We're going to build a seat-mover racing simulator with three screens for sim-racing centres and driving coaches: the seat pitches and rolls under the driver, and you have to feel the rear step out when the car loses grip. Plan on about 60 a year, mid-priced, so cost counts, but it runs ten hours a day indoors and the centre's technician has to be able to fix it.

Drivers go up to 110 kg. I want at least 6 degrees of pitch and 11 of roll each way (not both at once) and 3 of yaw, with 15 deg/s in pitch and 30 in roll as the seat passes level. The wheel should reach 3.5 N m, the brake pedal should take a hard 300 N push, and the pedals should shift by 150 mm without tools. People climb in over the side and stand on every edge. Driver and attendant must each be able to stop it, to IEC 60204-1, and the seat must stay put without power, even with someone climbing out. Floors are rarely flat and often upstairs: under 300 kg empty, within 2.2 x 2.7 m including all movement, on one 230 V socket at 600 W.

It has to take 37 inch screens (840 x 490 mm, VESA 200 x 200, M6), a 280 mm wheel rim with six M5 on 70 mm, and a bucket seat with M8 side threads, 456 mm across and 220 mm apart. The computer has its own cabinet and connects by USB and video leads. We have the usual simulator workshop with lathes, mills, printers, welding and a bench for electronics, and suppliers for castings, mouldings, extrusions, sheet metal, springs, coatings and circuit boards.

**Design reasoning**

**What the seat asks for**

A seated driver's centre of mass lies about 355 mm above a pivot under the cushion, so the seat is an inverted pendulum. At 13 degrees of roll a 110 kg driver pulls it over with 1,079 N x 0.355 m x sin 13 = 86 N m. Climbing in is worse: the same weight 250 mm off centre gives 270 N m, with the drives off. The first number sizes the motors, the second the brakes.

I could put geared motors on the two tilt axes, but I want over 400 N m in pitch for a sharp jolt, and a gearbox of that size has backlash that the driver feels at every reversal. Two linear drives under the cushion, 200 mm from the pivot, would need over 1 kN each for the same jolt, and play in their joints would tilt the seat three times as far as play at a 600 mm lever. So I push at the shoulders. Two struts run from the rear corners of the deck to a bracket behind the seat back. A force along one of them has a lever of 0.60 m about the pitch axis and 0.32 m about the roll axis. Moving together they pitch the seat; opposed, they roll it.

Two struts control two freedoms, so the pivot must hold the third. A ball joint would let the seat spin. I use a cross joint: a steel cross with four 12 mm hardened pins in needle cups, between two aluminium forks. With driver and seat at about 135 kg, each pin of a pair carries 660 N, 9.6 mm from the cross: 6,300 N mm on a 170 mm3 section, or 37 MPa. Both struts pulling at their peak would add about half as much again. Each fork is milled in one piece, so one reamer passes both seats and no bolted joint decides their alignment. Upper and lower fork are the same part.

**Making the rear step out**

A yaw axis under the seat would only turn the driver. I put it near the pedals, 850 mm ahead of the seat pivot, so 3 degrees also shoves the driver 44 mm sideways. A flanged 25 mm bearing unit locates the deck, and six 80 mm castors carry it on stainless tracks, with their axles pointing at the yaw axis. The front pair stops the deck from tipping when someone stands on its edge. At the rear corners, acetal glides hang 2.8 mm above the tread bars and touch only when someone steps there.

Screens on the base would make a lighter deck, but at 3 degrees their outer edges would slide about 60 mm past the driver's view. I mount them on the deck, with the wheel and pedals. The wings turn in by 53 degrees and the swept width is about 1.95 m.

**One cylinder, used three times**

Yaw has a 1.25 m lever, so the same cylinder serves all three places: 180 a year of one design. Rolling 13 degrees shortens one strut by 74 mm and lengthens the other by 69 mm; pitching 6.8 degrees needs 72 mm. A 150 mm stroke covers both. In yaw, 75 mm over 1,250 mm is 3.4 degrees.

A NEMA 17 stepper, run in closed loop, turns an 8 x 5 ball screw directly. At 0.36 N m it gives 0.36 x 2 pi / 0.005 x 0.9 = 407 N, and 2,400 rpm gives 200 mm/s. A 10 mm lead would need 0.72 N m for that force, more than the motor's 0.55; a 2 mm lead would need 6,000 rpm. The driver at full roll takes 86 N m / 0.62 m = 139 N from each strut. With the seat's own weight and a little imbalance I allow 200 N, against 330 N rated. Peak moments are 2 x 400 N x 0.60 m = 480 N m in pitch and 250 in roll. Yaw gets 500 N m.

Each cylinder has two spring-applied 0.5 N m brakes in line behind the motor. Through the screw one holds about 700 N. Climbing in puts 270 N m / 0.634 m = 426 N on a strut with the seat level, and I estimate 570 N at full roll. That is level with the pivot; 200 mm further forward it comes to 750 N, and a single brake slips. The two hold 1.4 kN. Their cases are set flush before the tie screws are drawn tight. Buckling isn't close: if the whole extended 911 mm were the hollow 12 mm rod, it would still carry 1.7 kN.

The body is an extrusion with an eight-sided bore, in which an acetal piston slides and keeps the rod from turning. Each end is faced and bored in one chucking, so bearings and rod bush line up. A matched angular contact pair takes thrust both ways, and the tail bearing floats on a wave washer. Rubber buffers end the stroke, and homing uses the lower one.

**Frames for 60 a year**

At this number, tools for castings or large mouldings don't pay. Base, deck and stands are sawn S235 box tube with laser-cut plates, welded and powder coated. The rear plate, shoulder bracket, shifter arm and screen plates are S355. Tread plate is bought cut to size. Six ball-jointed feet stand under the long rails and are set from outside. The rails are 80 x 120 x 2 mm. A 110 kg person midway between feet stresses one to only 11 MPa, so the base carries weight that it doesn't need for strength.

**Wheel and pedals**

A direct-drive motor of 3.5 N m is large and dear. A 0.46 N m brushless motor through two belt stages, 60:16 and 40:16, gives 0.46 x 9.375 x 0.9 = 3.9 N m. The housing shells are printed in resin. Two set screws free the hub, and with the leads unplugged and four more screws out the front shell comes off.

The pedal tray stands on two tapped rails and is held by four star knobs: 180 mm in steps of 30. A rubber buffer stiffens the last third of the brake's travel.

**Power, stops and cables**

One 24 V, 350 W supply feeds four drives, which draw 10.5 A (250 W) at the peak, brakes included. Screens add 180 W and the subwoofer 50 W. A chopper burns what the motors feed back. One stop button sits on the dash for the attendant, the other moves with the seat beside the driver's left thigh. Either has the drives brake, then drops their relay within 0.4 s and closes the holding brakes. The stop plugs are smaller than the drive plugs, so they can't be swapped. Leads pass the deck in three bushings, two of them wide enough for a mains plug, and cross to the base in slack loops near the yaw pivot.

**Order of assembly**

Weld and coat the frames and level the base. Build the cylinders on the bench. Fit the base's tread plates and the yaw bearing, and lower the deck with its yaw cylinder. Then come the deck's plates, the rear plate with the struts' lugs, the cross joint, cradle and seat, which is propped until both struts are in. Controls, screens and the controller box follow; last, home the drives and test stops and brakes. With the seat propped, a strut comes out with two bolts and one plug.

**Check against the brief**

- Driver of 110 kg: met for holding at full tilt, 200 N against 330 N.
- Pitch, roll and yaw: met at 6.8, 13 and 3.4 degrees each way. Whether drivers feel the rear step out in a 44 mm shove is to be tested.
- Speed through level: met, 19 deg/s in pitch and 36 in roll. Force falls to about 120 N at 200 mm/s, so the heaviest driver won't get full speed near the ends.
- Wheel torque: met as a peak, 3.9 N m; it can hold only 2.5 N m continuously. The steering has no mechanical stop; the controller ends its range.
- Brake pedal, 300 N: to be tested; I expect about 350 N at full travel.
- Pedal shift: met, 180 mm.
- Holding without power: met on paper, 2 x 700 N = 1.4 kN against 750 N. Someone on the side bolster level with the pivot puts 570 N on a strut, and 200 mm ahead adds 1,079 N x 0.2 m / 1.2 m = 180 N. The second brake adds length and weight; the hold is to be tested.
- Stops to IEC 60204-1: laid out as category 1, to be tested. It hangs on one relay and one contact per button, so a risk assessment must first show whether these are enough or have to be doubled.
- Standing on edges and uneven floors: not met yet. Castors, glides and feet are there, and each foot can be run out by another 40 - 8 - 5 = 27 mm to meet the floor, but someone on a front corner puts about 1,079 N x 740 / 580 = 1.4 kN on one castor, before the deck's own weight, and it is rated for 120 kg. The rear pair stands closer together: beside it the same person puts up to 1,079 N x 690 / 480 = 1.55 kN on one castor before a glide touches. That is a weak spot: all six must be a heavier type, rated for the larger load plus the share of deck and driver, which I still have to work out. Such a castor is likely to be wider and taller, so the tracks, the pads and the 5 mm tail plate have to be worked out with it. The new castors and tipping are to be tested.
- Floor space: met, 1.95 x 2.44 m.
- Mass: met, but over my own budget. I planned 230 kg and the pieces add up to about 265, with 93 in the base. The rails are the first place to save. Whether it can be carried upstairs is not settled: the base is one weldment of 1.44 x 2.44 m, so I need the buyer's stair and door sizes, and must split it if it won't pass.
- One socket, 600 W: met, about 480 W before supply losses, with 3 x 7 W for the second brakes. That leaves 120 W for the losses, enough unless the supply's efficiency is under 250 / 370 = 68%.
- Screens, wheel rim and seat: met at the given sizes, but the seat's back must also be padded and drilled to order for the shoulder bracket. The buyer hasn't been asked yet whether such a seat will do.
- Computer leads: met, by a USB and video hub on the base.
- Repair by the centre's technician: laid out for it, to be tested. The yaw cylinder is the awkward one, with both its bolts under the deck.
- Ten hours a day: to be tested, above all motor heat.
- Price: not costed.

Two electrical faults must be mended before release: the pedal sensor leads have no surge arrestors and need them behind their sockets on the wheel board, and the data bus is terminated at one end only and needs a resistor at the other.

**Open points**

- The model that follows still has the old castors.
- They hold up its release, as do the two electrical faults: nobody should climb in before the castors are changed and the faults mended.

design.py (build123d, millimetres) builds the pieces and their assembly, and ends with product, the parts list, where each made piece names the folder of its shop programs. Its other words: bodies: what moves as one, the first standing still; joins: how the copies of a body hold; joints: a tree, each at 0 in the pose drawn; stops: copies that meet at the end of a range; loops: pins that close a linkage; couples: gears, screws, belts and cables; followers: pushed along until they touch; springs: their two ends; cables: drawn only; order: each copy with the way it comes from, and how far; show: about six seconds of the product at work; bends: pressed aside as the other moves; carries: the load of its use; yearly: how many are made in a year; spec: the ratings, loads, sizes and flows of such a product; drives: what moves each axis; tools: tool points with their payload. Part 1 of 7:

FILE: design.py
"""Seat-mover racing simulator: a seat on a cross joint, pushed at the shoulders by two electric cylinders, on a deck that a third one swings."""
import math
from bisect import bisect
from itertools import accumulate, product as crossed
from typing import NamedTuple

from build123d import *


SIDES = (-1, 1)  # the driver's left and right; y points forward
UP, DOWN, AHEAD, ASTERN, RIGHT, LEFT = (0, 0, 1), (0, 0, -1), (0, 1, 0), (0, -1, 0), (1, 0, 0), (-1, 0, 0)
LOW, HIGH = (Align.CENTER, Align.CENTER, Align.MIN), (Align.CENTER, Align.CENTER, Align.MAX)
PITCH = {3: 0.5, 4: 0.7, 5: 0.8, 6: 1, 8: 1.25, 10: 1.5}  # ISO metric coarse
CLEAR = {3: 3.4, 4: 4.5, 5: 5.5, 6: 6.6, 8: 9, 10: 11}  # ISO 273 medium
LEAD_IN = 0.5

# Box tubes: width, height, wall, corner radius
RAIL_TUBE, CROSS_TUBE, DECK_TUBE, LIGHT_TUBE, STRINGER_TUBE = (80, 120, 2, 4), (60, 40, 2, 4), (50, 50, 2, 4), (40, 30, 2, 4), (25, 25, 1.5, 3)

# Five-bar tread plate, EN 1386
TREAD_T, TREAD_FIELD, TREAD_BAR, TREAD_STEP = 3, 41, (36, 5, 1.2), 7.6
TREAD_PILOT, TREAD_HOLE = 3.8, 5.3  # for ST4.8 screws

# Base
BASE_W, BASE_L, BASE_Y, BASE_TOP = 1440, 2440, 895, 157
BASE_INNER = BASE_W - 2 * RAIL_TUBE[0]
BASE_BOTTOM = BASE_TOP - RAIL_TUBE[1]
BASE_TUBES_Y, TREAD_TUBES_Y = (30, 480, 1310, 1580), (895, 1777)
FEET_Y, FOOT_PLATE, FOOT_PLATE_T, FOOT_HOLE = (-1110, 0, 1110), (76, 50), 8, 12  # under the long rails, from wall to wall
STRINGER_X = 452  # under the side treads, where the driver steps in
SIDE_TREAD, SIDE_TREAD_X, END_TREAD = (250, 1764), 540, (1330, 287)
EDGE_STRIP = (35, SIDE_TREAD[1], TREAD_BAR[2])  # on the outer edge of a side tread, level with its bars
EDGE_STRIP_X = (SIDE_TREAD[0] - EDGE_STRIP[0]) / 2
END_TREAD_Y = (SIDE_TREAD[1] + END_TREAD[1]) / 2 + 1
SIDE_SCREWS_X, RAIL_SCREWS_Y, TUBE_SCREWS_Y = 116, (-812, -460, -105, 105, 460, 812), (-415, 0, 415)
END_SCREWS_X, END_SCREWS_Y, CORNER_SCREWS_Y = (-560, 0, 560), -131, -45
TRACK = (220, 64, 3)
CASTORS = ((240, 45), (290, BASE_TUBES_Y[1]), (290, BASE_TUBES_Y[3]))  # x, y of each pair

# Yaw axis
YAW_Y, YAW_RANGE = 1500, 3.4
PIVOT_PLATE, PIVOT_PLATE_Y, PIVOT_PLATE_HOLE = (100, 310, 10), 1445, 50
BASE_EARTH_AT, DECK_EARTH_AT = (0, -110), (32, -30)  # from the yaw axis
YAW_PAD, YAW_SPIGOT = (84, 190, 10), 25
YAW_DRIVE_Y, YAW_ANCHOR_X = 250, -330

# Deck
DECK_W, DECK_Y0, DECK_Y1, DECK_TOP = 900, -105, 1700, 332
DECK_BOTTOM, DECK_INNER, DECK_RAIL_X = DECK_TOP - DECK_TUBE[1], DECK_W - 2 * DECK_TUBE[0], (DECK_W - DECK_TUBE[0]) / 2
REAR_TUBE_Y, DECK_TUBES_Y, FLOOR_TUBES_Y = -25, (115, 480, 730, 990, 1250), (1420, 1580)
DECK_TREAD_L = 1248
DECK_SCREWS_Y = (73, 421, 827, 1175)
TREAD_TOP = DECK_TOP + TREAD_T
BOX_GROMMET_AT, SEAT_GROMMET_AT, FLOOR_GROMMET_AT = (-115, 225), (-120, 560), (355, 1350)
GROMMET, WIDE_GROMMET = (20, 16, 24), (50, 42, 56)  # hole, bore, flange; the wide one passes a mains plug (CEE 7/7, 37 across) and the GX16 plugs
FLOOR_PLATE, FLOOR_Y0, FLOOR_SCREWS_X = (796, 450), 1250, (-330, 0, 330)
CASTOR_PAD, CASTOR_PAD_WINDOW = (100, 86), (56, 32)
TAIL_T, TAIL_HALF, TAIL_Y, TAIL_TAB, TAIL_BOLT_Y = 5, 300, (-77, 140), (158, 35, -141), -106
TAIL_RIM, TAIL_RIM_SET = (12, 3), 6  # height and thickness; set in from the rear edge
RISER, RISER_X = (180, 30, 15), 155
REAR_T, REAR_Y, EAR_AT, EAR, EAR_NECK = 6, -108, (535, -90), (104, 164), 80
REAR_BOLT_X, BEAM_BOLT_X, BEAM_Y, BEAM = 318, 287, -83, (690, 48, 19, 3)
BEAM_SCREWS, TAIL_SCREWS = [(s * 267, BEAM_Y) for s in SIDES], [(s * 127, -66) for s in SIDES]
REAR_SCREWS_Y, REAR_PILOT = -84, 5  # ST6.3
CRUSH_D, CRUSH_HOLE, CRUSH_L = 15.8, 16, DECK_TUBE[1] - DECK_TUBE[2]  # carries a through bolt across the tube
LEG_D, LEG_L, CONE_D, CONE_L, GLIDE_D, GLIDE_L = 40, 47, (50, 20), 92, 92, 29
GLIDE_HOLE, GLIDE_HOLE_R = 20, 28
LEG_RECESS = (20, 6)  # for the stud's lock nut

# Seat pivot
PIVOT_Y, PIVOT_RISE, PITCH_RANGE, ROLL_RANGE = 650, 60, 6.8, 13
PEDESTAL, PEDESTAL_BOLTS, SEAT_PAD_T = (170, 100, 10), (135, 70), 10
PIVOT = Vector(0, PIVOT_Y, TREAD_TOP + PEDESTAL[2] + PIVOT_RISE)
CROSS, CROSS_T, TRUNNION_D, TRUNNION_L, TRUNNION_IN, TRUNNION_SCREW_R = 48, 30, 12, 30, 15.5, 16
SHIM_D, SHIM_T = 24, 1.5  # bears on the yoke's face, outside the needle cup
YOKE_W, YOKE_T, YOKE_TIP, YOKE_BASE, YOKE_FILLET, YOKE_BOLTS, YOKE_GAP = 40, 14, 16, 22, 8, (60, 24), 0.05
YOKE_SEAT = (YOKE_W + 0.1, 92, 1)  # milled under the cradle plate after welding
YOKE_AT = CROSS / 2 + SHIM_T + YOKE_GAP
CRADLE_PLATE, CRADLE_SIDE_T, CRADLE_BACK = (130, 140, 8), 5, 500
CRADLE_TOP = PIVOT.Z + PIVOT_RISE + CRADLE_PLATE[2] - YOKE_SEAT[2]
STOP_SHELF = (76, 76, 4)
STATION_AT = Vector(-271, 690, 558)  # the driver's stop button moves with the seat, beside the left thigh and 480 from the shoulder
CRADLE_TUBES_Y = [PIVOT_Y + s * (CRADLE_PLATE[1] + LIGHT_TUBE[0]) / 2 for s in SIDES]

# Bucket seat. Each rib: y, z of the shell's middle line; y, z of the rim; half the width
SEAT_RIBS = [(372, 1350, 392, 1350, 62), (365, 1336, 404, 1336, 98), (360, 1298, 420, 1298, 120), (358, 1238, 428, 1238, 142), (357, 1186, 446, 1186, 184),
             (357, 1132, 484, 1132, 224), (360, 1050, 508, 1050, 234), (372, 925, 506, 930, 232), (388, 800, 520, 820, 227), (408, 672, 556, 738, 222),
             (436, 562, 596, 700, 220), (512, 502, 648, 682, 220), (640, 492, 724, 668, 220), (780, 505, 815, 640, 222), (895, 535, 895, 622, 222), (950, 562, 942, 600, 205)]
SEAT_WALL, SEAT_FULL, SEAT_PIPING, CUSHION_T = 8, 3.6, 10, 34
SEAT_HALF, SEAT_BOLTS_Y, SEAT_BOLTS_Z, SEAT_SLIDE = 228, (570, 790), 575, 40  # side mounts, M8; the slots let the seat be balanced
BACK_Y, BACK_BOLTS_X, BACK_BOLTS_Z = 349, 60, (985, 1075)
BOSS_D, BACK_PAD_T, SPREADER, SPREADER_T = 34, 29, (126, 36), 8  # the back is clamped between the shoulder bracket and two spreader plates
HEAD_COVER_T, HEAD_HEM_Z, HEAD_ARCH = 3, 1188, (200, 42, 38)  # the arch in the hem: width, height, corner radius
SHOULDER_SLOT, SHOULDER_SLOT_AT, LAP_SLOT, LAP_SLOT_AT, LAP_SLOT_TURN = (92, 44), (84, 1140), (86, 44), (606, 626), -35
SHELF_T, SHELF_HALF, SHELF_Y, SHELF_APRON = 4, 240, 258, (100, 165)
POD_AT, POD_TURN, POD_SEAM_Y, POD_BOSS = (192, 300), 12, -24, (46, 60, 88)  # the boss on the back: diameter, how far it reaches, its height
# Satellite speaker: height, half the width, back, front
POD_ROWS = [(0, 36, -34, 38), (12, 43, -42, 46), (45, 46, -46, 46), (80, 43, -46, 34), (108, 34, -42, 14), (124, 18, -32, -6)]

# Harness. Each station: the middle of the webbing, and the way across it
WEBBING_T, SHOULDER_WEB, LAP_WEB = 1.5, 74, 58
ANCHOR_AT, ANCHOR_PLATE, ANCHOR_BAR, ANCHOR_KNEE = (120, 400, 535), (36, 66, 3), (40, 6), 160
RIGHT_STRAP = [(-109, 393.2, 566, 1, 0, -0.35), (-100, 393.2, 594, 1, 0, -0.35), (-78, 378, 642, 1, 0, -0.4), (-35, 350, 720, 1, 0, -0.45), (18, 315, 835, 1, 0, -0.35), (48, 291, 921, 1, 0, -0.25), (72, 264, 1020, 1, 0, -0.1),
               (83, 252, 1095, 1, 0, 0), (84, 254, 1118, 1, 0, 0), (84, 275, 1123, 1, 0, 0), (84, 330, 1123, 1, 0, 0), (84, 372, 1134, 1, 0, 0), (100, 412, 1148, 1, -0.2, -0.2),
               (140, 462, 1166, 0.8, 0.1, -0.6), (178, 492, 1180, 0.6, 0.4, -0.7), (212, 490, 1184, 0.45, 0.65, -0.6), (240, 468, 1150, 0.2, 0.95, -0.3), (250, 450, 1085, 0.05, 1, -0.05),
               (250, 443.5, 970, 0.05, 1, -0.05), (250, 437, 850, 0.05, 1, -0.05)]
LEFT_STRAP = [(109, 393.2, 566, 1, 0, 0.35), (94, 393.2, 594, 1, 0, 0.55), (52, 374, 634, 1, 0, 0.7), (-30, 336, 700, 1, 0, 0.7), (-82, 306, 830, 1, 0, 0.2), (-92, 287, 940, 1, 0, 0.03), (-88, 264, 1025, 1, 0, 0),
              (-85, 252, 1095, 1, 0, 0), (-84, 254, 1118, 1, 0, 0), (-84, 275, 1123, 1, 0, 0), (-84, 330, 1123, 1, 0, 0), (-84, 372, 1134, 1, 0, 0), (-84, 410, 1122, 1, 0, 0),
              (-84, 424, 1060, 1, 0, 0), (-84, 438.5, 930, 1, 0, 0), (-84, 450, 830, 1, 0, 0)]
LAP_STRAP = [(157, 396, 535, 0, 0, 1), (174, 396, 535, 0, 0, 1), (206, 422, 535, 0, 0, 1), (240, 470, 530, 0, 0.1, 1), (248, 502, 524, 0, 0.15, 1), (248, 540, 518, 0, 0.15, 1), (248, 596, 510, 0, 0.15, 1)]
LAP_LOOP = [(249.6, 574, 524, 0, 0.95, -0.25), (249.6, 582, 564, 0, 0.9, -0.4), (246, 592, 602, 0, 0.8, -0.55), (222, 606, 626, 0, 0.8, -0.55), (194, 620, 646, 0, 0.8, -0.55), (184, 676, 672, 0, 0.85, -0.5),
            (194, 742, 690, 0, 0.95, -0.3), (220, 768, 692, 0, 0.95, -0.3), (244, 782, 672, 0, 0.95, -0.3), (250, 792, 646, 0, 0.95, -0.3), (251, 800, 620, 0, 0.95, -0.3)]
LAP_TAIL = [(249.8, 572, 500, 0, 1, 0.2), (270, 584, 456, 0.1, 1, 0.15), (306, 604, 388, 0.2, 1, 0), (352, 604, 346, 0.3, 1, 0), (410, 574, 340, 0.3, 1, 0), (448, 558, 340, 0.1, 1, 0),
            (462, 554, 320, 0, 1, 0), (466, 560, 260, 0, 1, 0.1), (470, 570, 185, 0, 1, 0.4)]
BUCKLE_D, BUCKLE_T = 70, 24

# Struts: ball centres of the right one
LUG_T, LUG_R, LUG_FOOT, LUG_RISE, LUG_HOLE = 5, 15, 40, 28, 10.5
SPACER_D, SPACER_FOOT, SPACER_L = 13, 18, 5  # narrow at the ball, so that the rod end can lean; wide at the lug, for a lead-in
FORK_PLAY = 0.3  # the lugs are welded on a gauge block that is so much wider than the ball and its spacers; their inner faces stay bare
STRUT_FOOT, STRUT_HEAD = Vector(385, -67, DECK_TOP + REAR_T + LUG_RISE), Vector(130, 290, 1085)
STRUT_L, STRUT_TURN = (STRUT_HEAD - STRUT_FOOT).length, -28  # both brackets are locked at this turn on their rod ends
SHELF_Z = STRUT_HEAD.Z + LUG_RISE
SLEEVE_D, SLEEVE_L, SLEEVE_SOCKET, PUSH_ROD_D, PUSH_ROD_L = 27, 65, 10, 20, 193
BRACKET_T, BRACKET_DEPTH, BRACKET_L = 3, 38, 379
SLEEVE_PLAY, BRACKET_PLAY = 0.4, 0.5  # round the push rod and the cylinder, for the powder coat and the bends
BRACKET_HOLES = ((40, 22), (112, 30), (183, 28), (254, 28), (326, 22))  # height, diameter
END_BLOCK_L, END_BLOCK_SCREWS = 20, (-5, 9)

# Electric cylinder: heights along its axis
STROKE, SCREW_D, SCREW_LEAD, JOURNAL_D, STUB_D = 150, 8, 5, 6, 5
BODY, BODY_CORNER, TIE_PITCH, BORE, BORE_CORNER = 42, 3, 31, 32, 8  # NEMA 17 face; the bore is an octagon
LID_Z, ENCODER_Z, BRAKE_Z, CAP_Z, STATOR_Z, BLOCK_Z, BARREL_Z, NOSE_Z, NOSE_TOP = 23, 33, 40, 92, 104, 134, 149, 366.5, 380
BARREL_SEAT, SPIGOT_L, SPIGOT_D = (36, 5), 4.5, 35.95  # each end of the barrel is faced and bored in one chucking: diameter and depth; the pilots that enter it
REGISTER_D, REGISTER_L, WINDING_ROOM, WINDING_L = 38, 1.5, 35, 4
ROTOR_D, ROTOR_L = 22, 28
THRUST_BEARING, TAIL_BEARING, WHEEL_BEARING = (6, 17, 6), (5, 16, 5), (15, 32, 9)  # 706A, 625, 6002
THRUST_PROUD = 0.5  # the pair stands out of its seat, so the retainer clamps the outer rings and with that preloads it
BLOCK_TOP = BARREL_Z + SPIGOT_L
THRUST_TOP, TAIL_BEARING_Z = BLOCK_TOP + THRUST_PROUD, 94
RETAINER_T, RETAINER_HOLE, RETAINER_PCD, THRUST_SHOULDER = 3, 14, 25, 14.5
BRAKE_L, BRAKE_PILOT, BRAKE_DISC, BRAKE_HUB, BRAKE_DISC_Z, BRAKE_LEAD_Z = 26, 22, (33, 4), (10.5, 8), 47, 62  # NEMA 17 pilots; two brakes stand in line, and the 0.5 N m of each holds 700 N on the rod
STUB_Z, STUB_FLAT = 38, (0.5, 41)  # the flat drives the brakes' hubs: depth and length
BUFFER_D, BUFFER_T, BUFFER_NOTCH = 30, 8, 6.5
NUT_D, NUT_L, NUT_FLANGE, NUT_PCD = 18, 28, (31, 4), 25
GUIDE_PLAY, HOLDER_L = 0.4, 11
NUT_Z = THRUST_TOP + RETAINER_T + BUFFER_T + STROKE / 2
ROD_D, ROD_BORE, ROD_L, ROD_Z = 12, 9, 194, NUT_Z + NUT_L  # with the lower buffer fully squeezed, the tip stays 2 mm off the wiper
ROD_GROUND = ROD_D - 0.04  # with its chrome the rod is f7, for the wrapped bush
TIP_IN, TIP_COLLAR, TIP_RELIEF, TIP_STUD, TIE_L = 12, 4, 3, 24, 125
JAM_NUT_T, ROD_END_REACH = 5, 43
ROD_BALL_Z = ROD_Z + ROD_L + TIP_COLLAR + TIP_RELIEF + JAM_NUT_T + ROD_END_REACH
YAW_BALL_Z = -55
BODY_SCREWS_Z, COVER_SCREWS_Z, BOARD_SCREWS_Z = (144, 372), (95.5, 239), (142, 226)
COVER, COVER_Z, COVER_WALL, COVER_NOTCH_Y = (36, 190, 14), 56, 2, 10
DRIVE_BOARD, DRIVE_BOARD_Z, BOARD_T, BOARD_SPACER = (124, 30), 107, 1.6, 2
DRIVE_BOARD_HOLES = [z - DRIVE_BOARD_Z - DRIVE_BOARD[0] / 2 for z in BOARD_SCREWS_Z]
DRIVE_PLUGS = {"bus": (-55.5, 6.4), "motor": (-57.5, -8.4), "encoder": (-2, -11), "brake": (-33, 11)}
ENCODER_PLUG = (-11, 0)
ENCODER_D, ENCODER_HOLES, ENCODER_SPACER, MAGNET = 35, 13, 5, (6, 2.5)  # the AS5047D's standard magnet
POST_D, POST_L = 25, (DECK_BOTTOM - BASE_TOP) / 2 - 7
POST_HOLE, POST_SHANK = 20, (19.8, DECK_TUBE[1] - 1)  # the shank is welded into both walls of its tube

# Control stand and screens
UPRIGHT_Y, DASH_Z, DASH_T, DASH_Y = 1295, 910, 4, (1110, 1335)
DASH_TOP, BRACE_Z = DASH_Z + DASH_T, 760  # the brace joins the uprights, behind the pedals and 335 over the heel plate
DASH_RIB, DASH_RIB_X = (145, 44, 8), 110  # length, depth at the root and at the tip
STOP_AT = (422, 1238)  # the attendant's stop button
FRONT_POD_AT, DISPLAY_AT, DISPLAY, STALK_D, STALK_L = (350, 1170), (-212, 1150), (100, 20, 42), 12, 222
SHIFTER_AT, SHIFTER_ARM_T, SHIFTER_PCD, SHIFTER_NECK, SHIFTER_SWING = Vector(405, 975, 700), 5, 80, 64, 12  # the knob is 570 from the belted driver's shoulder
SHIFTER_PIVOT, SHIFTER_GATE, SHIFTER_FOOT, SHIFTER_SLOT, SHIFTER_LEVER, SHIFTER_COLLAR = -45, 25, -88, 11, 186, (90, 96, 18)
GATE_SLOTS, GATE_RANGE = 4, [-SHIFTER_SWING, 22.5]  # the lever rests in the second slot
SCREEN, SCREEN_DEPTH, SCREEN_Y, SCREEN_TOP, SCREEN_GAP, WING_TURN, BEZEL = (840, 490), 46, 1520, 1435, 5, 53, 12
SCREEN_Z, PANEL_ROOM = SCREEN_TOP - SCREEN[1] / 2, 1.5
VESA, VESA_PLATE, VESA_T = 200, 230, 3  # VESA MIS-F 200 x 200, M6
SCREEN_BEAM_SET = SCREEN_DEPTH + VESA_T + DECK_TUBE[0] / 2
POST_Y = SCREEN_Y + SCREEN_BEAM_SET
MITRE_RUN = SCREEN_BEAM_SET * math.tan(math.radians(WING_TURN / 2))
SCREEN_BEAM_L, WING_BEAM_L = SCREEN[0] + 2 * (SCREEN_GAP + MITRE_RUN), SCREEN[0] / 2 + SCREEN_GAP + MITRE_RUN + VESA_PLATE / 2 + 10
POST_FLANGE, POST_FLANGE_BOLTS = (70, 96, 6), 72
POST_CLIPS = (-160, 160)  # from the middle of a screen post
POST_TOP = SCREEN_Z - DECK_TUBE[1] / 2 - 2 * POST_FLANGE[2]
SUBWOOFER, SUBWOOFER_AT, BAFFLE_T, SEAM = (172, 245, 212), (583, 1300), 12, 1
STRIP, STRIP_AT, STRIP_OUTLETS, STRIP_PITCH = (260, 52, 36), (410, 1900), 5, 46
SIGNAL_HUB, SIGNAL_HUB_AT = (70, 130, 26), (540, 1540)

# Wheel base: z runs along the column toward the driver
RIM_AT, RIM_D, RIM_GRIP, RIM_Z, COLUMN_TILT, RIM_PCD = Vector(0, 1035, 1058), 280, 30, 165, 10, 70
COLUMN_WAY = Vector(0, -math.cos(math.radians(COLUMN_TILT)), math.sin(math.radians(COLUMN_TILT)))
COLUMN = Plane(RIM_AT - COLUMN_WAY * RIM_Z, x_dir=RIGHT, z_dir=COLUMN_WAY)
CHASSIS_T, CHASSIS_FOOT, CHASSIS_BOLTS = 5, (190, 80), list(crossed((-75, 75), (1125, 1155)))
SHELL_HALF, SHELL_Y, SHELL_CORNERS, SHELL_WALL, SHELL_EDGE, FRONT_SHELL_L, REAR_SHELL_L = 118, (-100, 62), (20, 55), 3, 6, 87, 68
SHELL_SCREWS = [(s * x, y) for s in SIDES for x, y in ((107, -87), (62, 54))]
CARTRIDGE_D, CARTRIDGE_L, CARTRIDGE_LIP, CARTRIDGE_FLANGE, CARTRIDGE_PCD, CARTRIDGE_MOUTH = 38, 68, 3, (58, 6), 48, 28
COLLAR_D, LONG_COLLAR, SHORT_COLLAR = 19, 26, 6
HUB_Z, HUB_L, HUB_D, HUB_FLANGE, HUB_BOLT_Z = CARTRIDGE_L + LONG_COLLAR, 34, 36, (82, 8), 12
SHAFT_Z, INSERT, MOTOR_SLIDE, MOTOR_FLAT, CARTRIDGE_HOLE = -54, (4, 5, 8), 3, 0.5, 6  # the belts are tensioned in the motor's slots and the cartridge's wide holes
WHEEL_MOTOR, WHEEL_MOTOR_PCD, WHEEL_FAN_AT = (57, 78), 38, (-74, 12)
SHAFT_BORE, SLIP_RING, SLIP_SPINDLE, RIM_RECESS = 8, (7.9, 13), (4, 4), (20, 12)  # the rim's lead runs down the shaft to a slip ring; diameters and lengths
INDEX_BOARD, INDEX_R, INDEX_MAGNET, INDEX_SCREWS, LONG_STANDOFF_L = (38, 56), 20, (4, 2), ((-14, 42), (14, 42)), 55
INDEX_PLUGS, SMALL_GROMMET, LEAD_HOLE_AT = {"rim": (0, 22), "wheel board": (14, 28)}, (14, 10, 18), (30, 48)
WHEEL_BOARD, WHEEL_BOARD_SCREWS = [(64, -78), (114, -78), (114, 8), (98, 42), (64, 42)], ((93, -72), (107, 2), (70, 36))
WHEEL_PLUGS, FAN_PINS = {"motor": (75, -48), "fan": (89, -45), "encoder": (96, 18), "index": (86, 37)}, 2.5
BUS_SOCKET_Y, PEDAL_SOCKETS_Y, SOCKET_WINDOW, SOCKET_WINDOW_Z = -65, (-47, -30, -13), (13, 15), 13  # Micro-Fit 3.0 and RJ12, in the right wall
BUS_PEG, BUS_PEG_X, PEDAL_PEGS, PEDAL_PEGS_X = 3, 109.3, (3.25, 10.16), 106  # holes for the sockets' pegs: diameter, and an RJ12's spacing
# Round-tooth pulleys: teeth, pitch, bore, hub diameter and length, flange diameter and thickness, face, set screw
MOTOR_PULLEY, IDLER_PULLEY = (16, 3, 5, 12, 7, 18, 1.2, 10.3, 3), (60, 3, 10, 33, 7.5, 61, 1.2, 10.3, 5)
IDLER_PINION, MAIN_PULLEY = (16, 5, 8, 17, 8, 28, 1.5, 17, 4), (40, 5, 15, 40, 8, 70, 1.5, 17, 5)
TOOTH = {3: (0.38, 1.28, 2, 0.8), 5: (0.57, 2.16, 3.25, 1.17)}  # by pitch: pitch line over the tips, groove depth and width, the belt's back
FIRST_BELT, SECOND_BELT = (108, 9, 102.85), (65, 15, 90.48)  # teeth, width, centre distance
IDLER_TURN = 219
IDLER_AT = Vector(SECOND_BELT[2], 0).rotate(Axis.Z, IDLER_TURN)
MOTOR_AT = IDLER_AT + Vector(FIRST_BELT[2], 0)

# Pedals: y, z from the pivot
PEDALS_X, PEDAL_Y, PEDAL_RISE, PEDAL_SWING = (-120, 0, 120), 1580, 45, 24  # 50 mm at the pad
TRAY_T, TRAY_HALF, TRAY_FOOT, TRAY_Y, TRAY_TOP = 3, 175, 46, (1330, 1690), 395
WELL_Y, WELL_WALL_Z, PEDAL_PLATE, PEDAL_PLATE_TOP = 1548, 372, (2 * (TRAY_HALF - TRAY_T), 157, 5), 354  # the pedals stand in a well before the heel plate
TRAY_WINDOW, TRAY_WINDOW_X = (115, 140), 72
PEDAL_RAIL, PEDAL_RAIL_X, KNOBS_Y, PEDAL_STEP, PEDAL_REACH = (426, 20, 10), 210, (1460, 1670), 30, 180  # drawn for the tallest driver: hip to pad 975, down to 795
HEEL_PLATE, HEEL_SCREWS = (330, 215), (290, 174)
ARM_T, ARM_HUB, ARM_FACE, ARM_L, ARM_TAIL, ARM_SEAT, ARM_GUSSET, ARM_KNEE = 20, 14, 21, 148, 106, 40, 70, (36, 12)
PEDAL_STOP_R, PEDAL_STOP_TURN, PEDAL_STOP_D, PEDAL_SLOT = 32, 36, 8, 9
PEDAL_STOP = Vector(PEDAL_STOP_R, 0).rotate(Axis.Z, PEDAL_STOP_TURN)
CHEEK_T, CHEEK_X, PEDAL_SHAFT_D = 6, ARM_T / 2 + 1.3, 10
# Springs: wire, outside, active coils, free length. 13 to 45 N at the throttle's pad and 24 to 105 N at the others; the wire stays under 480 MPa
PEDAL_SPRING, STIFF_SPRING = (2.5, 29, 10, 92), (3.2, 30, 10, 88)
SPRING_FLANGE, SPRING_PILOT = (32, 3), (23, 8)  # a spring's seats: diameters and heights
PEDAL_SPRING_Y, PEDAL_SPRING_L = 58, PEDAL_RISE + ARM_SEAT - 2 * SPRING_FLANGE[1]
BRAKE_BUFFER, BRAKE_BUFFER_Y, BUFFER_STUD = (20, 30), 95, (6, 10, 2)  # stiffens the last third of the brake's travel, to about 350 N; the stud's thread, length and plate
BUFFER_POST = (25, BUFFER_STUD[0], 10, 10, 12)  # length, thread, across flats, its stud's length and its hole's depth
PEDAL_GRIP_AT = (150, 1698)
PAD, PAD_Z, PAD_SCREWS, PAD_CURL, PAD_CORNERS = (58, 96, 3), 120, 15, 15, (6, 15)

# Controller box
BOX, BOX_AT, BOX_T, BOX_LIP, BOX_PLATE_T, BOX_EAR = (255, 140, 72), (-5, 73), 1.5, 16, 5, 25
BOX_Z = TREAD_TOP + BOX_PLATE_T
BOX_FIXINGS = [(s * 116, y) for s in SIDES for y in (10, BOX[1] / 2 + BOX_EAR / 2)]
BOX_LID_SCREWS = [(s * 118, t * 60) for s in SIDES for t in SIDES]
PANEL_Z, INLET_X, SOCKETS_X, STOP_SOCKETS_X, EARTH_AT = 48, -85, (-42, -15, 12, 88), (38, 62), (-116, 42)
AIR_SLOTS, AIR_SLOTS_AT = 12, (55, 18)  # x, z in the front wall: they face the power supply's closed side, far from its terminals
NAME_PLATE = (222, 122, 1)
COVER_EARTH_AT = (2, 58)  # y, z in the left wall
CONTROL_BOARD, CONTROL_BOARD_Y, CONTROL_BOARD_HOLES, STANDOFF_L = (242, 62, 2), -26, (232, 40), 40
USB_Y, SUPPLY_PLUG_X = CONTROL_BOARD_Y, -97
BOARD_REST_AT, BOARD_REST_D = (34, -8), 10  # on the power supply, under the board's sockets

# Bought: fixed castor, polyurethane 80 x 30, plate 100 x 85, 120 kg
CASTOR_D = 80  # wheel diameter
CASTOR_W = 30  # tread width
CASTOR_H = 102  # height from the floor to the plate's top
CASTOR_L = 100  # plate length, along the way it rolls
CASTOR_B = 85  # plate width
CASTOR_T = 2.5  # thickness of plate and legs
CASTOR_HX = 80  # hole spacing along the length
CASTOR_HY = 60  # hole spacing across, to the slots' middles
CASTOR_HOLE = 9  # width of the bolt holes
CASTOR_SLOT = 0  # how far a bolt can shift in its slot, 0 for a round hole
CASTOR_TURN = 90  # the slots' angle from the plate's length
CASTOR_HUB = 36  # room between the legs, the hub's length
CASTOR_AXLE = 10  # axle diameter
CASTOR_RIM = 59  # inside diameter of the tread ring
CASTOR_ROUND = 0.22  # rounding of the tread's edges, as a share of its width

# Bought: levelling foot M10 x 40, base 40, 300 kg
FOOT_M = 10  # thread diameter, M
FOOT_PITCH = 1.5  # thread pitch
FOOT_STUD = 40  # length of thread above the hexagon
FOOT_D = 40  # base diameter
FOOT_H = 24  # height from the floor to the hexagon's top
FOOT_RIM = 3.6  # height of the base's rim
FOOT_AF = 13  # hexagon for the spanner, across flats
FOOT_HEX = 6  # height of the hexagon
FOOT_BALL = 14  # ball diameter

# Bought: flanged bearing unit UCF205, shaft 25, bolts 70 apart
YAW_BEARING_A = 95  # side of the flange
YAW_BEARING_W = 68  # hub diameter at the flange
YAW_BEARING_E = 70  # bolt spacing
YAW_BEARING_HOLE = 12  # bolt hole
YAW_BEARING_G = 14  # flange thickness
YAW_BEARING_HUB = 27  # height of the housing
YAW_BEARING_I = 16  # height of the bearing's middle
YAW_BEARING_BORE = 25  # shaft diameter
YAW_BEARING_SEAT = 52  # ball seat of the insert
YAW_BEARING_B = 34.1  # inner ring's length
YAW_BEARING_SHORT = 14.3  # inner ring from the middle to its short end
YAW_BEARING_BO = 17  # insert's outer ring width
YAW_BEARING_RIM = 33.7  # inner ring's outside
YAW_BEARING_GRUB = 6  # two grub screws, 120 degrees apart
YAW_BEARING_KEY = 3  # hexagon key for them
YAW_BEARING_END = 5  # grub screws from the long end

# Bought: tube end plug or cap, plug for tube 50 x 50 x 1-2.5
TUBE_PLUG_A = 50  # tube outside, longer side or diameter
TUBE_PLUG_B = 50  # tube outside, shorter side or diameter
TUBE_PLUG_ROUND = 0  # 1 for a round tube, 0 for a square or flat one
TUBE_PLUG_R = 4  # corner radius of the tube, outside
TUBE_PLUG_WALL = 2  # wall of the tube in which the plug is drawn; set it to the tube's own wall
TUBE_PLUG_CAP = 0  # 1 for a cap over the tube, 0 for a plug inside
TUBE_PLUG_HEAD = 5  # thickness of the end that shows
TUBE_PLUG_DEEP = 17  # depth in the tube, or length over it
TUBE_PLUG_SKIN = 1.6  # wall thickness of the plug's sleeve or of the cap

# Bought: closed needle bearing BK1212, 12 x 18 x 12
CUP_BORE = 12  # shaft diameter, inside the needles
CUP_OD = 18  # outside diameter, once pressed in
CUP_L = 12  # width
CUP_NEEDLE = 2  # needle diameter
CUP_N = 17  # needles
CUP_WALL = 1.0  # cup wall

# Bought: female rod end M10, right-hand, bore 10, 14 kN
ROD_END_D = 10  # bore in the ball (H7)
ROD_END_TH = 10  # thread
ROD_END_B = 14  # ball width
ROD_END_C = 10.5  # eye width
ROD_END_HEAD = 26  # eye diameter
ROD_END_BALL = 19.05  # ball diameter
ROD_END_H = ROD_END_REACH  # ball's centre to the end of the shank
ROD_END_TL = 20  # thread length
ROD_END_NECK = 15  # shank diameter
ROD_END_AF = 17  # hexagon across flats
ROD_END_HEX = 6.5  # hexagon length

# Bought: wrapped composite bush 12 x 14 x 10
ROD_BUSH_BORE = 12  # shaft diameter
ROD_BUSH_OD = 14  # housing bore
ROD_BUSH_L = 10  # length
ROD_BUSH_WALL = 1.0  # wall thickness
ROD_BUSH_CH = 0.6  # length of the 20 degree lead-in outside

# Bought: rod wiper seal 12 x 20 x 5, polyurethane, for an open seat
WIPER_ID = 12  # rod diameter
WIPER_OD = 20  # groove diameter
WIPER_H = 5  # height of the seal
WIPER_SQUEEZE = 0.04  # by which the outer lip presses on its seat

# Bought: wave spring washer for bearing 625, 15.6 x 12.8 x 0.2, 20 N; free, it is 1.88 high
WAVE_OD = 15.6  # outer diameter
WAVE_ID = 12.8  # inner diameter
WAVE_T = 0.2  # sheet thickness
WAVE_HIGH = 0.9  # working height
WAVE_PRESS = 0.2

# Bought: flanged composite bush 10 x 12 x 7, flange 18
PEDAL_BUSH_BORE = 10  # shaft diameter
PEDAL_BUSH_OD = 12  # housing bore
PEDAL_BUSH_L = 7  # length in all, flange included
PEDAL_BUSH_FLANGE = 18  # flange diameter
PEDAL_BUSH_WALL = 1.0  # wall and flange thickness
PEDAL_BUSH_CH = 0.6  # length of the 20 degree lead-in outside

# Bought: axial fan 40 x 40 x 10, 24 V, 11 m3/h
FAN_S = 40  # side of the square frame
FAN_T = 10  # depth of the frame
FAN_P = 32  # pitch of the four screw holes
FAN_HOLE = 3.5  # screw hole
FAN_FL = 5  # thickness of each of the two flanges
FAN_BORE = 37.4  # air duct's inner diameter
FAN_HUB = 21  # rotor hub's diameter
FAN_BLADES = 7  # blades
FAN_ARMS = 3  # struts that hold the motor
FAN_ARM = 2  # depth of the struts
FAN_WIRE = 1.2  # lead's outer diameter

# Bought: enclosed power supply 24 V 350 W, 14.6 A, 215 x 115 x 30
SUPPLY_L = 215  # length
SUPPLY_W = 115  # width
SUPPLY_H = 30  # height
SUPPLY_HOLES = [[-75.0, -25.0], [-75.0, 25.0], [75.0, -25.0], [75.0, 25.0]]  # threaded holes in the base, x and y
SUPPLY_THREAD = 4  # their thread
SUPPLY_SCREW_IN = 4  # how deep a screw may enter the base
SUPPLY_ENDS = 9  # screw terminals
SUPPLY_PITCH = 9.5  # terminals, centre to centre
SUPPLY_STEP = 17  # length of the terminals' end
SUPPLY_VENTS = [14, 12]  # ventilation holes along and across
SUPPLY_VENT_X = 26.5  # middle of the ventilation holes
SUPPLY_FAN = [60]  # fan diameter; none if it cools by itself

# Bought: IEC appliance inlet with switch and fuse, C14, 10 A, snap-in, 1.5 mm
INLET_W = 31  # overall width
INLET_H = 51.5  # overall height
INLET_CORE = 31  # width of the flange without its screw lugs
INLET_T = 3  # flange thickness
INLET_CUT_W = 27.5  # cut-out width
INLET_CUT_H = 47.5  # cut-out height
INLET_CUT_R = 2  # largest corner radius of the cut-out
INLET_SCREWS = []  # screws from the middle, along x; none if it snaps in
INLET_SCREW = 3.4  # screw hole, countersunk for M3
INLET_CLIPS = [-1, 1]  # sides with a snap, -1 and 1; none if it is screwed
INLET_PANEL = 1.5  # panel thickness (snap-in: exact, screwed: the most)
INLET_INLET_Y = -13.5  # middle of the inlet from the middle of the cut-out
INLET_FUSE_Y = [0.3]  # middle of the fuse drawer; none without a fuse
INLET_SWITCH_Y = 14  # middle of the switch
INLET_TILT = 9  # the rocker's tilt to either side
INLET_BEHIND = 24  # depth of the body behind the panel's outside
INLET_TAB = 4.8  # tab width, 0.8 thick
INLET_TAB_L = 8  # tab length


# Bought: GX aviation connectors, each a panel socket and its plug, 5 A
class Connector(NamedTuple):
    pins: int
    circle: float  # the pins' circle
    pin: float  # pin diameter
    thread: float  # pitch 1 mm
    front: float  # from the panel's back to the socket's front end
    flange: float  # diameter of the socket's flange and of the plug's ring
    flange_t: float
    back: float  # from the panel's back to the insert's end
    cup: float  # length of the solder cups
    inside: float  # bore for the plug
    nut: float  # across flats
    plug_l: float  # without cable
    cable: float  # thickest cable


GX16 = Connector(4, 7.6, 1.5, 16, 11.5, 19, 2.5, 7.5, 4.5, 13.2, 18, 39, 7)  # the drives
GX12 = Connector(2, 5.4, 1, 12, 9.5, 15, 2, 6.5, 3.5, 9.6, 14, 34, 5)  # the stop buttons: neither kind of plug fits the other's socket
SOCKET_NUT_T, PLUG_RING_Z, PLUG_PLAY = 2, 3.5, 0.3

# Bought: crimp ring terminal M4, red, 0.5-1.5 mm2
EYE_HOLE = 4.3  # hole in the ring
EYE_B = 8  # ring's outer diameter
EYE_T = 0.75  # ring thickness
EYE_F = 7  # from the stud's axis to the sleeve
EYE_H = 10  # sleeve length
EYE_BARREL = 3.3  # barrel's outer diameter; its bore is BARREL - 2 T
EYE_BARRELL = 4.8  # barrel length
EYE_SLEEVE = 4.3  # sleeve diameter before crimping

# Bought: long-legged P-clip 20 mm, band 12 wide, rubber-lined steel, M5
CLIP_D = 20  # diameter of the cable, pipe or hose that it holds
CLIP_W = 12  # width of the steel band
CLIP_T = 0.8  # thickness of the band
CLIP_LINER = 1.5  # thickness of the rubber under the band
CLIP_BEND = 1.5  # inner radius of the upper leg's bend
CLIP_HOLE = 5.3  # screw hole
CLIP_HX = 18  # from the bundle's axis to the screw
CLIP_END = 24  # from the bundle's axis to the legs' end
CLIP_RUN = 7.96  # straight rubber on the lower leg
CLIP_ARC = 299  # how far the rubber goes round the loop
CLIP_WIDE = 14.4  # width over the rubber
GRIP_D, GRIP_HX, GRIP_END, GRIP_RUN, GRIP_ARC = 6, 11.5, 17.5, 4, 275  # the same of the 6 mm clip

# Bought: spring lock washer M4, DIN 127 B, 4.1 x 7.6 x 0.9
LOCK_OD = 7.6  # outer diameter, greatest
LOCK_S = 0.9  # thickness, pressed flat
LOCK_B = 1.5  # width of the section

# Bought: star knob 32, M6x12 stud, DIN 6336
STAR_KNOB_D = 32  # diameter over the lobes
STAR_KNOB_H = 21  # height
STAR_KNOB_HUB = 12  # hub diameter
STAR_KNOB_HUB_H = 10  # hub's face to the lobes' underside
STAR_KNOB_THREAD = 6  # thread diameter
STAR_KNOB_PITCH = 1  # thread pitch
STAR_KNOB_INSERT = 7  # diameter of the steel moulded in
STAR_KNOB_STUD = 12  # stud length below the hub
STAR_KNOB_BORE = 12  # depth of the stud's anchor

# Bought: emergency stop button 22 mm, 40 mm head, twist release, 1 NC
STOP_D = 22  # threaded body in the hole
STOP_COLLAR = 29.5  # collar diameter
STOP_COLLAR_H = 11  # collar height
STOP_HEAD = 40  # mushroom head diameter
STOP_HEAD_H = 19  # head height
STOP_RISE = 39  # head's top above the panel, without a key
STOP_TRAVEL = 5  # travel to the latch
STOP_KEY_D = 0  # lock barrel in the head, 0 for twist release
STOP_PANEL = 2  # panel thickness that it is drawn for
STOP_MAX_PANEL = 5  # thickest panel
STOP_NUT = 29  # fixing ring diameter
STOP_NUT_H = 6  # fixing ring height
STOP_DEEP = 47  # depth behind the panel's front, without solder tabs
STOP_BLOCK_W = 10  # width of one contact block
STOP_BLOCK_L = 38  # length of the contact blocks
STOP_BLOCKS = 1  # contact blocks side by side
STOP_SCREW = 5.5  # head of a terminal screw, turned from behind (0: solder tabs)
STOP_TERM_W = 0  # solder tab's width (0: screw terminals)
STOP_TERM_T = 0  # solder tab's thickness
STOP_TERM_L = 0  # solder tab's length

# Bought: emergency stop station 68 x 68, with the same head, 1 NC, one entry M12
STATION_A = 68  # box, square
STATION_H = 53  # box height, without the button
STATION_BASE_H = 27  # height of the grey base
STATION_WALL = 2.5  # wall thickness
STATION_FIX_X = 40  # fixing holes apart, across
STATION_FIX_Y = 54  # fixing holes apart, along the cable
STATION_ENTRY = (12, 8)  # thread of the cable entry, and its length

# Bought: cable gland M12 x 1.5, cable 3.5 to 7
GLAND_AF, GLAND_HEX, GLAND_NUT, GLAND_H, GLAND_BORE = 15, 3.5, 16.8, 22, 5  # hexagon and its height; dome nut; height over the wall; the seal, tightened


# ---------------------------------------------------------------- Features that many pieces share
class Bore(NamedTuple):
    """A drilled hole: its mouth, its way in, its diameter and full depth; a thread and its length; a countersink; whether it is reamed."""
    at: tuple
    way: tuple
    d: float
    depth: float
    tap: float = 0
    thread: float = 0
    sink: float = 0
    ream: bool = False


def tapped(at, way, m, length):
    return Bore(at, way, round(m - PITCH[m], 1), length + 3 * PITCH[m], m, length)


def tapped_through(at, way, m, wall):
    return tapped(at, way, m, wall + 2 * PITCH[m])


def sunk(at, way, m, wall):
    """For an ISO 10642 screw."""
    return Bore(at, way, CLEAR[m], wall + 1, sink=round(2.24 * m, 1))


def drill(holes):
    for hole in holes:
        with Locations(Plane(hole.at, z_dir=hole.way)):
            Cylinder(hole.d / 2, hole.depth, align=LOW, mode=Mode.SUBTRACT)
            with Locations((0, 0, hole.depth)):
                Cone(hole.d / 2, 0, 0.3 * hole.d, align=LOW, mode=Mode.SUBTRACT)
            if hole.tap:
                Cylinder(hole.tap / 2, hole.thread, align=LOW, mode=Mode.SUBTRACT)
            if hole.sink:
                Cone(hole.sink / 2, 0, hole.sink / 2, align=LOW, mode=Mode.SUBTRACT)


def pierce(points, d):
    """Round holes in the sketch that is open."""
    with Locations(*points):
        Circle(d / 2, mode=Mode.SUBTRACT)


def grid(x, y):
    return [(s * x / 2, t * y / 2) for s in SIDES for t in SIDES]


def ring(pcd, count, start=0):
    return [(pcd / 2 * math.cos(a), pcd / 2 * math.sin(a)) for a in (math.radians(start + 360 * k / count) for k in range(count))]


def box_tube(size, length, start=0, end=0):
    """A length of box tube along x, about its middle. A mitre moves the end by tan(angle) for each millimetre of y."""
    w, h, wall, r = size
    with BuildPart() as tube:
        with BuildSketch(Plane.YZ):
            RectangleRounded(w, h, r)
            RectangleRounded(w - 2 * wall, h - 2 * wall, r - wall, mode=Mode.SUBTRACT)
        extrude(amount=length / 2 + w, both=True)
        split(bisect_by=Plane((-length / 2, 0, 0), z_dir=(1, -math.tan(math.radians(start)), 0)))
        split(bisect_by=Plane((length / 2, 0, 0), z_dir=(-1, math.tan(math.radians(end)), 0)))
    return tube.part


def stepped(steps, lead=LEAD_IN, hollow=False):
    """The points (r, z) of a turned outline through steps (diameter, from, to), with a lead-in on every edge that stands out."""
    points, way = [], -1 if hollow else 1
    for k, (d, z0, z1) in enumerate(steps):
        before, after = (way * (d - steps[j][0]) / 2 if 0 <= j < len(steps) else 2 * lead for j in (k - 1, k + 1))
        c0, c1 = min(lead, before / 2), min(lead, after / 2)
        points += [(d / 2 - way * c0, z0), (d / 2, z0 + c0)] if before > 0 else [(d / 2, z0)]
        points += [(d / 2, z1 - c1), (d / 2 - way * c1, z1)] if after > 0 else [(d / 2, z1)]
    return points


def half_section(outside, inside=None):
    """The face that is revolved about z."""
    with BuildSketch(Plane.XZ) as section:
        Polygon(*outside, *(inside or [(0, outside[0][1]), (0, outside[-1][1])])[::-1], align=None)
    return section.sketch


def folded(plane, points, t, r):
    """The edge view of a bent sheet: its middle line through the points, inner radius r."""
    with BuildSketch(plane) as view:
        with BuildLine():
            FilletPolyline(*points, radius=r + t / 2)
        trace(line_width=t)
    return view.sketch


def octagon(across, corner):
    a, b = across / 2, across / 2 - corner
    return [(a, -b), (a, b), (b, a), (-b, a), (-a, b), (-a, -b), (-b, -a), (b, -a)]


def fair(rows, between):
    """Rows on a smooth curve through the given ones, that never overshoots them."""
    rates = [[v - u for u, v in zip(a, b)] for a, b in zip(rows, rows[1:])]
    slopes = [rates[0], *([2 * p * q / (p + q) if p * q > 0 else 0 for p, q in zip(a, b)] for a, b in zip(rates, rates[1:])), rates[-1]]
    return [[(1 + 2 * t) * (1 - t) ** 2 * a + t * (1 - t) ** 2 * p + t * t * (3 - 2 * t) * b + t * t * (t - 1) * q for a, b, p, q in zip(rows[k], rows[k + 1], slopes[k], slopes[k + 1])]
            for k in range(len(rows) - 1) for t in (j / between for j in range(between))] + [list(rows[-1])]

def tread_plate(size, holes, bare=()):
    """Five-bar plate, centred, underside on z = 0. holes: (x, y, d). bare: (x, y, width, length) of patches where the bars are ground off under a fitting."""
    reach, (long, wide, high) = TREAD_FIELD / math.sqrt(2), TREAD_BAR
    bars = [[Vector(u, v + k * TREAD_STEP) for u, v in ((-long / 2, 0), (0, -wide / 2), (long / 2, 0), (0, wide / 2))] for k in range(-2, 3)]
    square = Rectangle(TREAD_FIELD, TREAD_FIELD).face()
    field = [Face(square.outer_wire(), [Wire.make_polygon(bar) for bar in bars])]
    field += [Face(Wire.make_polygon([p, q, (bar[0] + bar[2]) / 2 + Vector(0, 0, high)])) for bar in bars for p, q in zip(bar, bar[1:] + bar[:1])]
    patches = [*bare, *((x, y, d + 4, d + 4) for x, y, d in holes)]
    across, along = (int((s / 2 - 2) / reach) - 1 for s in size)
    spots = [Location((i * reach, j * reach, TREAD_T), (0, 0, 45 + 90 * (i % 2))) for i in range(-across, across + 1) for j in range(-along, along + 1)
             if (i + j) % 2 == 0 and all(max(abs(i * reach - x) - w / 2, 0) + max(abs(j * reach - y) - l / 2, 0) > reach for x, y, w, l in patches)]
    with BuildSketch() as blank:
        Rectangle(*size)
        for x, y, d in holes:
            pierce([(x, y)], d)
    *shell, top = extrude(blank.sketch, TREAD_T).faces().sort_by(Axis.Z)
    margin = top.cut(*[square.moved(spot) for spot in spots])
    return Part([Solid(Shell([*shell, *margin.faces(), *[face.moved(spot) for spot in spots for face in field]]))])


# ---------------------------------------------------------------- Standard fasteners and bearings
CAP_HEAD = {3: (5.5, 3, 2.5), 4: (7, 4, 3), 5: (8.5, 5, 4), 6: (10, 6, 5), 8: (13, 8, 6), 10: (16, 10, 8)}  # diameter, height, key
BUTTON_HEAD = {3: (5.7, 1.65, 2), 4: (7.6, 2.2, 2.5), 5: (9.5, 2.75, 3), 6: (10.5, 3.3, 4), 8: (14, 4.4, 5), 10: (17.5, 5.5, 6)}
PAN_HEAD = {2.9: (5.6, 2.4), 3.5: (7, 2.6), 4.2: (8, 3.1), 4.8: (9.5, 3.7), 6.3: (12, 4.6)}
NUT_SIZE = {4: (7, 3.2, 2.2), 6: (10, 5.2, 3), 8: (13, 6.8, 4), 10: (16, 8.4, JAM_NUT_T)}  # across flats, height, height of the thin nut


def key_socket(across, top, depth):
    with BuildSketch(Plane.XY.offset(top)) as socket:
        RegularPolygon(across / 2, 6, major_radius=False)
    extrude(socket.sketch, -depth, mode=Mode.SUBTRACT)


def make_cap_screw(m, length):  # ISO 4762
    d, high, key = CAP_HEAD[m]
    with BuildPart() as screw:
        revolve(half_section(stepped([(m, -length, 0)], m / 10)[:-2] + [(m / 2, 0), (d / 2, 0), (d / 2, high - m / 10), (d / 2 - m / 10, high)]), Axis.Z)
        key_socket(key, high, high / 2)
    return screw.part


def make_button_screw(m, length):  # ISO 7380
    d, high, key = BUTTON_HEAD[m]
    with BuildPart() as screw:
        with BuildSketch(Plane.XZ):
            with BuildLine():
                Polyline((0.6 * key, high), (0, high), (0, -length), (0.4 * m, -length), (m / 2, m / 10 - length), (m / 2, 0), (d / 2, 0), (d / 2, 0.15 * high))
                RadiusArc((d / 2, 0.15 * high), (0.6 * key, high), -0.6 * d)
            make_face()
        revolve(axis=Axis.Z)
        key_socket(key, high, 0.7 * high)
    return screw.part


def make_sunk_screw(m, length):  # ISO 10642; the origin is the top of the head
    with BuildPart() as screw:
        revolve(half_section([(0.4 * m, -length), (m / 2, m / 10 - length), (m / 2, -0.6 * m), (1.1 * m, 0)]), Axis.Z)
        key_socket(BUTTON_HEAD[m][2], 0, 0.4 * m)
    return screw.part


def make_set_screw(m, length):  # ISO 4026
    with BuildPart() as screw:
        revolve(half_section(stepped([(m, -length, 0)], m / 8)), Axis.Z)
        key_socket(m / 2, 0, length / 2)
    return screw.part


def make_tapping_screw(d, length):  # ISO 7049
    head, high = PAN_HEAD[d]
    with BuildPart() as screw:
        revolve(half_section([(d / 6, -length), (d / 2, d / 2 - length), (d / 2, 0), (head / 2, 0), (head / 2, high)]), Axis.Z)
        fillet(screw.edges().sort_by(Axis.Z)[-1], 0.55 * high)
        with Locations(*[Location((0, 0, high), (0, 0, turn)) for turn in (0, 90)]):
            Box(0.5 * head, 0.12 * head, high, mode=Mode.SUBTRACT)
    return screw.part


def make_nut(m, kind="plain"):  # ISO 4032, thin ISO 4035, locking ISO 10511
    across, full, thin = NUT_SIZE[m]
    high = thin if kind == "thin" else full
    with BuildPart() as nut:
        with BuildSketch():
            RegularPolygon(across / 2, 6, major_radius=False)
        extrude(amount=high)
        revolve(half_section(stepped([(across + m / 4, 0, high)], m / 8)), Axis.Z, mode=Mode.INTERSECT)
        if kind == "locking":
            with Locations((0, 0, high)):
                Cone(0.47 * across, 0.4 * across, max(1.8, 0.3 * m), align=LOW)
        Hole(m / 2)
    return nut.part


def make_ring(bore, outside, high):
    """A washer, shim, spacer, bush or spring, standing on z = 0."""
    with BuildPart() as washer:
        Cylinder(outside / 2, high, align=LOW)
        Hole(bore / 2)
    return washer.part


def make_pin(d, length):
    """A dowel, magnet or length of threaded rod, standing on z = 0."""
    with BuildPart() as pin:
        revolve(half_section(stepped([(d, 0, length)], d / 16)), Axis.Z)
    return pin.part


def make_spring_pin(d, length):  # ISO 8752, as it sits in its hole
    with BuildPart() as pin:
        revolve(half_section(stepped([(d + 0.06, 0, length)], d / 10), [(0.3 * d, z) for z in (0, length)]), Axis.Z)
        with Locations((d / 2, 0, 0)):
            Box(d, d / 10, length, align=LOW, mode=Mode.SUBTRACT)
    return pin.part


def make_stud(m, length):  # from z = 0 down
    with BuildPart() as stud:
        revolve(half_section(stepped([(m, -length, 0)], m / 10)), Axis.Z)
    return stud.part


def make_inner_ring(size):
    bore, outside, wide = size
    return make_ring(bore, bore + 0.32 * (outside - bore), wide)


def make_outer_ring(size):
    bore, outside, wide = size
    with BuildPart() as race:
        Cylinder(outside / 2, wide, align=LOW)
        Hole(bore / 2 + 0.16 * (outside - bore) + 0.05)
        with Locations((0, 0, 0), (0, 0, wide)):  # the shields lie below the faces
            Cylinder(outside / 2 - 0.13 * (outside - bore), 0.6, mode=Mode.SUBTRACT)
    return race.part


# ---------------------------------------------------------------- Bought units, to their data sheets
def make_castor_bracket():
    z = CASTOR_D / 2 - CASTOR_H
    with BuildPart() as bracket:
        with Locations((0, 0, -CASTOR_T / 2)):
            Box(CASTOR_L, CASTOR_B, CASTOR_T)
        fillet(bracket.edges().filter_by(Axis.Z), CASTOR_L * 0.08)
        with BuildSketch():
            for s, t in [(-1, -1), (-1, 1), (1, -1), (1, 1)]:
                with Locations((s * CASTOR_HX / 2, t * CASTOR_HY / 2)):
                    RectangleRounded(CASTOR_HOLE + CASTOR_SLOT, CASTOR_HOLE, CASTOR_HOLE * 0.499, rotation=s * t * CASTOR_TURN)
        extrude(amount=-CASTOR_T, mode=Mode.SUBTRACT)
        for s in (-1, 1):  # the legs taper from the plate to the axle
            with BuildSketch(Plane.XZ.offset(s * (CASTOR_HUB + CASTOR_T) / 2)):
                with Locations((0, -CASTOR_T / 2)):
                    Rectangle(CASTOR_L * 0.56, CASTOR_T)
                with Locations((0, z)):
                    Circle(CASTOR_AXLE * 1.3)
                make_hull()
            extrude(amount=CASTOR_T / 2, both=True)
            with BuildSketch(Plane.XZ.offset(s * (CASTOR_HUB / 2 + CASTOR_T + CASTOR_AXLE * 0.3))):  # bolt head and nut
                with Locations((0, z)):
                    RegularPolygon(CASTOR_AXLE * 0.8, 6, major_radius=False)
            extrude(amount=CASTOR_AXLE * 0.3, both=True)
        with Locations(Location((0, 0, z), (90, 0, 0))):
            Cylinder(CASTOR_AXLE / 2, CASTOR_HUB + 2 * CASTOR_T)
    return bracket.part


def make_castor_wheel():
    with BuildPart() as wheel:
        with Locations(Location((0, 0, CASTOR_D / 2 - CASTOR_H), (90, 0, 0))):
            Cylinder(CASTOR_D / 2, CASTOR_W)
            fillet(wheel.edges().filter_by(GeomType.CIRCLE), CASTOR_W * CASTOR_ROUND)
            Cylinder(CASTOR_RIM / 2, CASTOR_W, mode=Mode.SUBTRACT)
            Cylinder(CASTOR_RIM / 2, CASTOR_W * 0.4)  # the wheel's web, set in from the tread
            Cylinder(CASTOR_AXLE * 1.15, CASTOR_HUB - 0.4)
            Cylinder(CASTOR_AXLE / 2 + 0.1, CASTOR_HUB, mode=Mode.SUBTRACT)
    return wheel.part


def make_foot_stud():
    ball = 3 + FOOT_BALL / 2 - FOOT_H
    with BuildPart() as stud:
        Cylinder(FOOT_M / 2, FOOT_STUD, align=(Align.CENTER, Align.CENTER, Align.MIN))
        chamfer(stud.edges().sort_by(Axis.Z)[-1], FOOT_PITCH * 0.6)
        with BuildSketch():
            RegularPolygon(FOOT_AF / 2, 6, major_radius=False)
        extrude(amount=-FOOT_HEX)
        with Locations((0, 0, ball)):
            Sphere(FOOT_BALL / 2)
            Cylinder(FOOT_BALL * 0.29, -FOOT_HEX - ball, align=(Align.CENTER, Align.CENTER, Align.MIN))
    return stud.part


def make_foot_base():
    floor = -FOOT_H
    ball = floor + 3 + FOOT_BALL / 2
    top = ball + FOOT_BALL * 0.24  # the socket closes over the ball and holds it
    with BuildPart() as base:
        with BuildSketch(Plane.XZ):
            with BuildLine():
                Polyline((0, floor), (FOOT_D / 2, floor), (FOOT_D / 2, floor + FOOT_RIM), (FOOT_BALL * 0.85, top - FOOT_BALL * 0.2), (FOOT_BALL * 0.72, top), (0, top), close=True)
            make_face()
        revolve(axis=Axis.Z)
        fillet(base.edges().filter_by(GeomType.CIRCLE).group_by(SortBy.RADIUS)[-1].sort_by(Axis.Z)[-1], FOOT_RIM * 0.4)
        with Locations((0, 0, ball)):
            Sphere(FOOT_BALL / 2 + 0.1, mode=Mode.SUBTRACT)
    return base.part
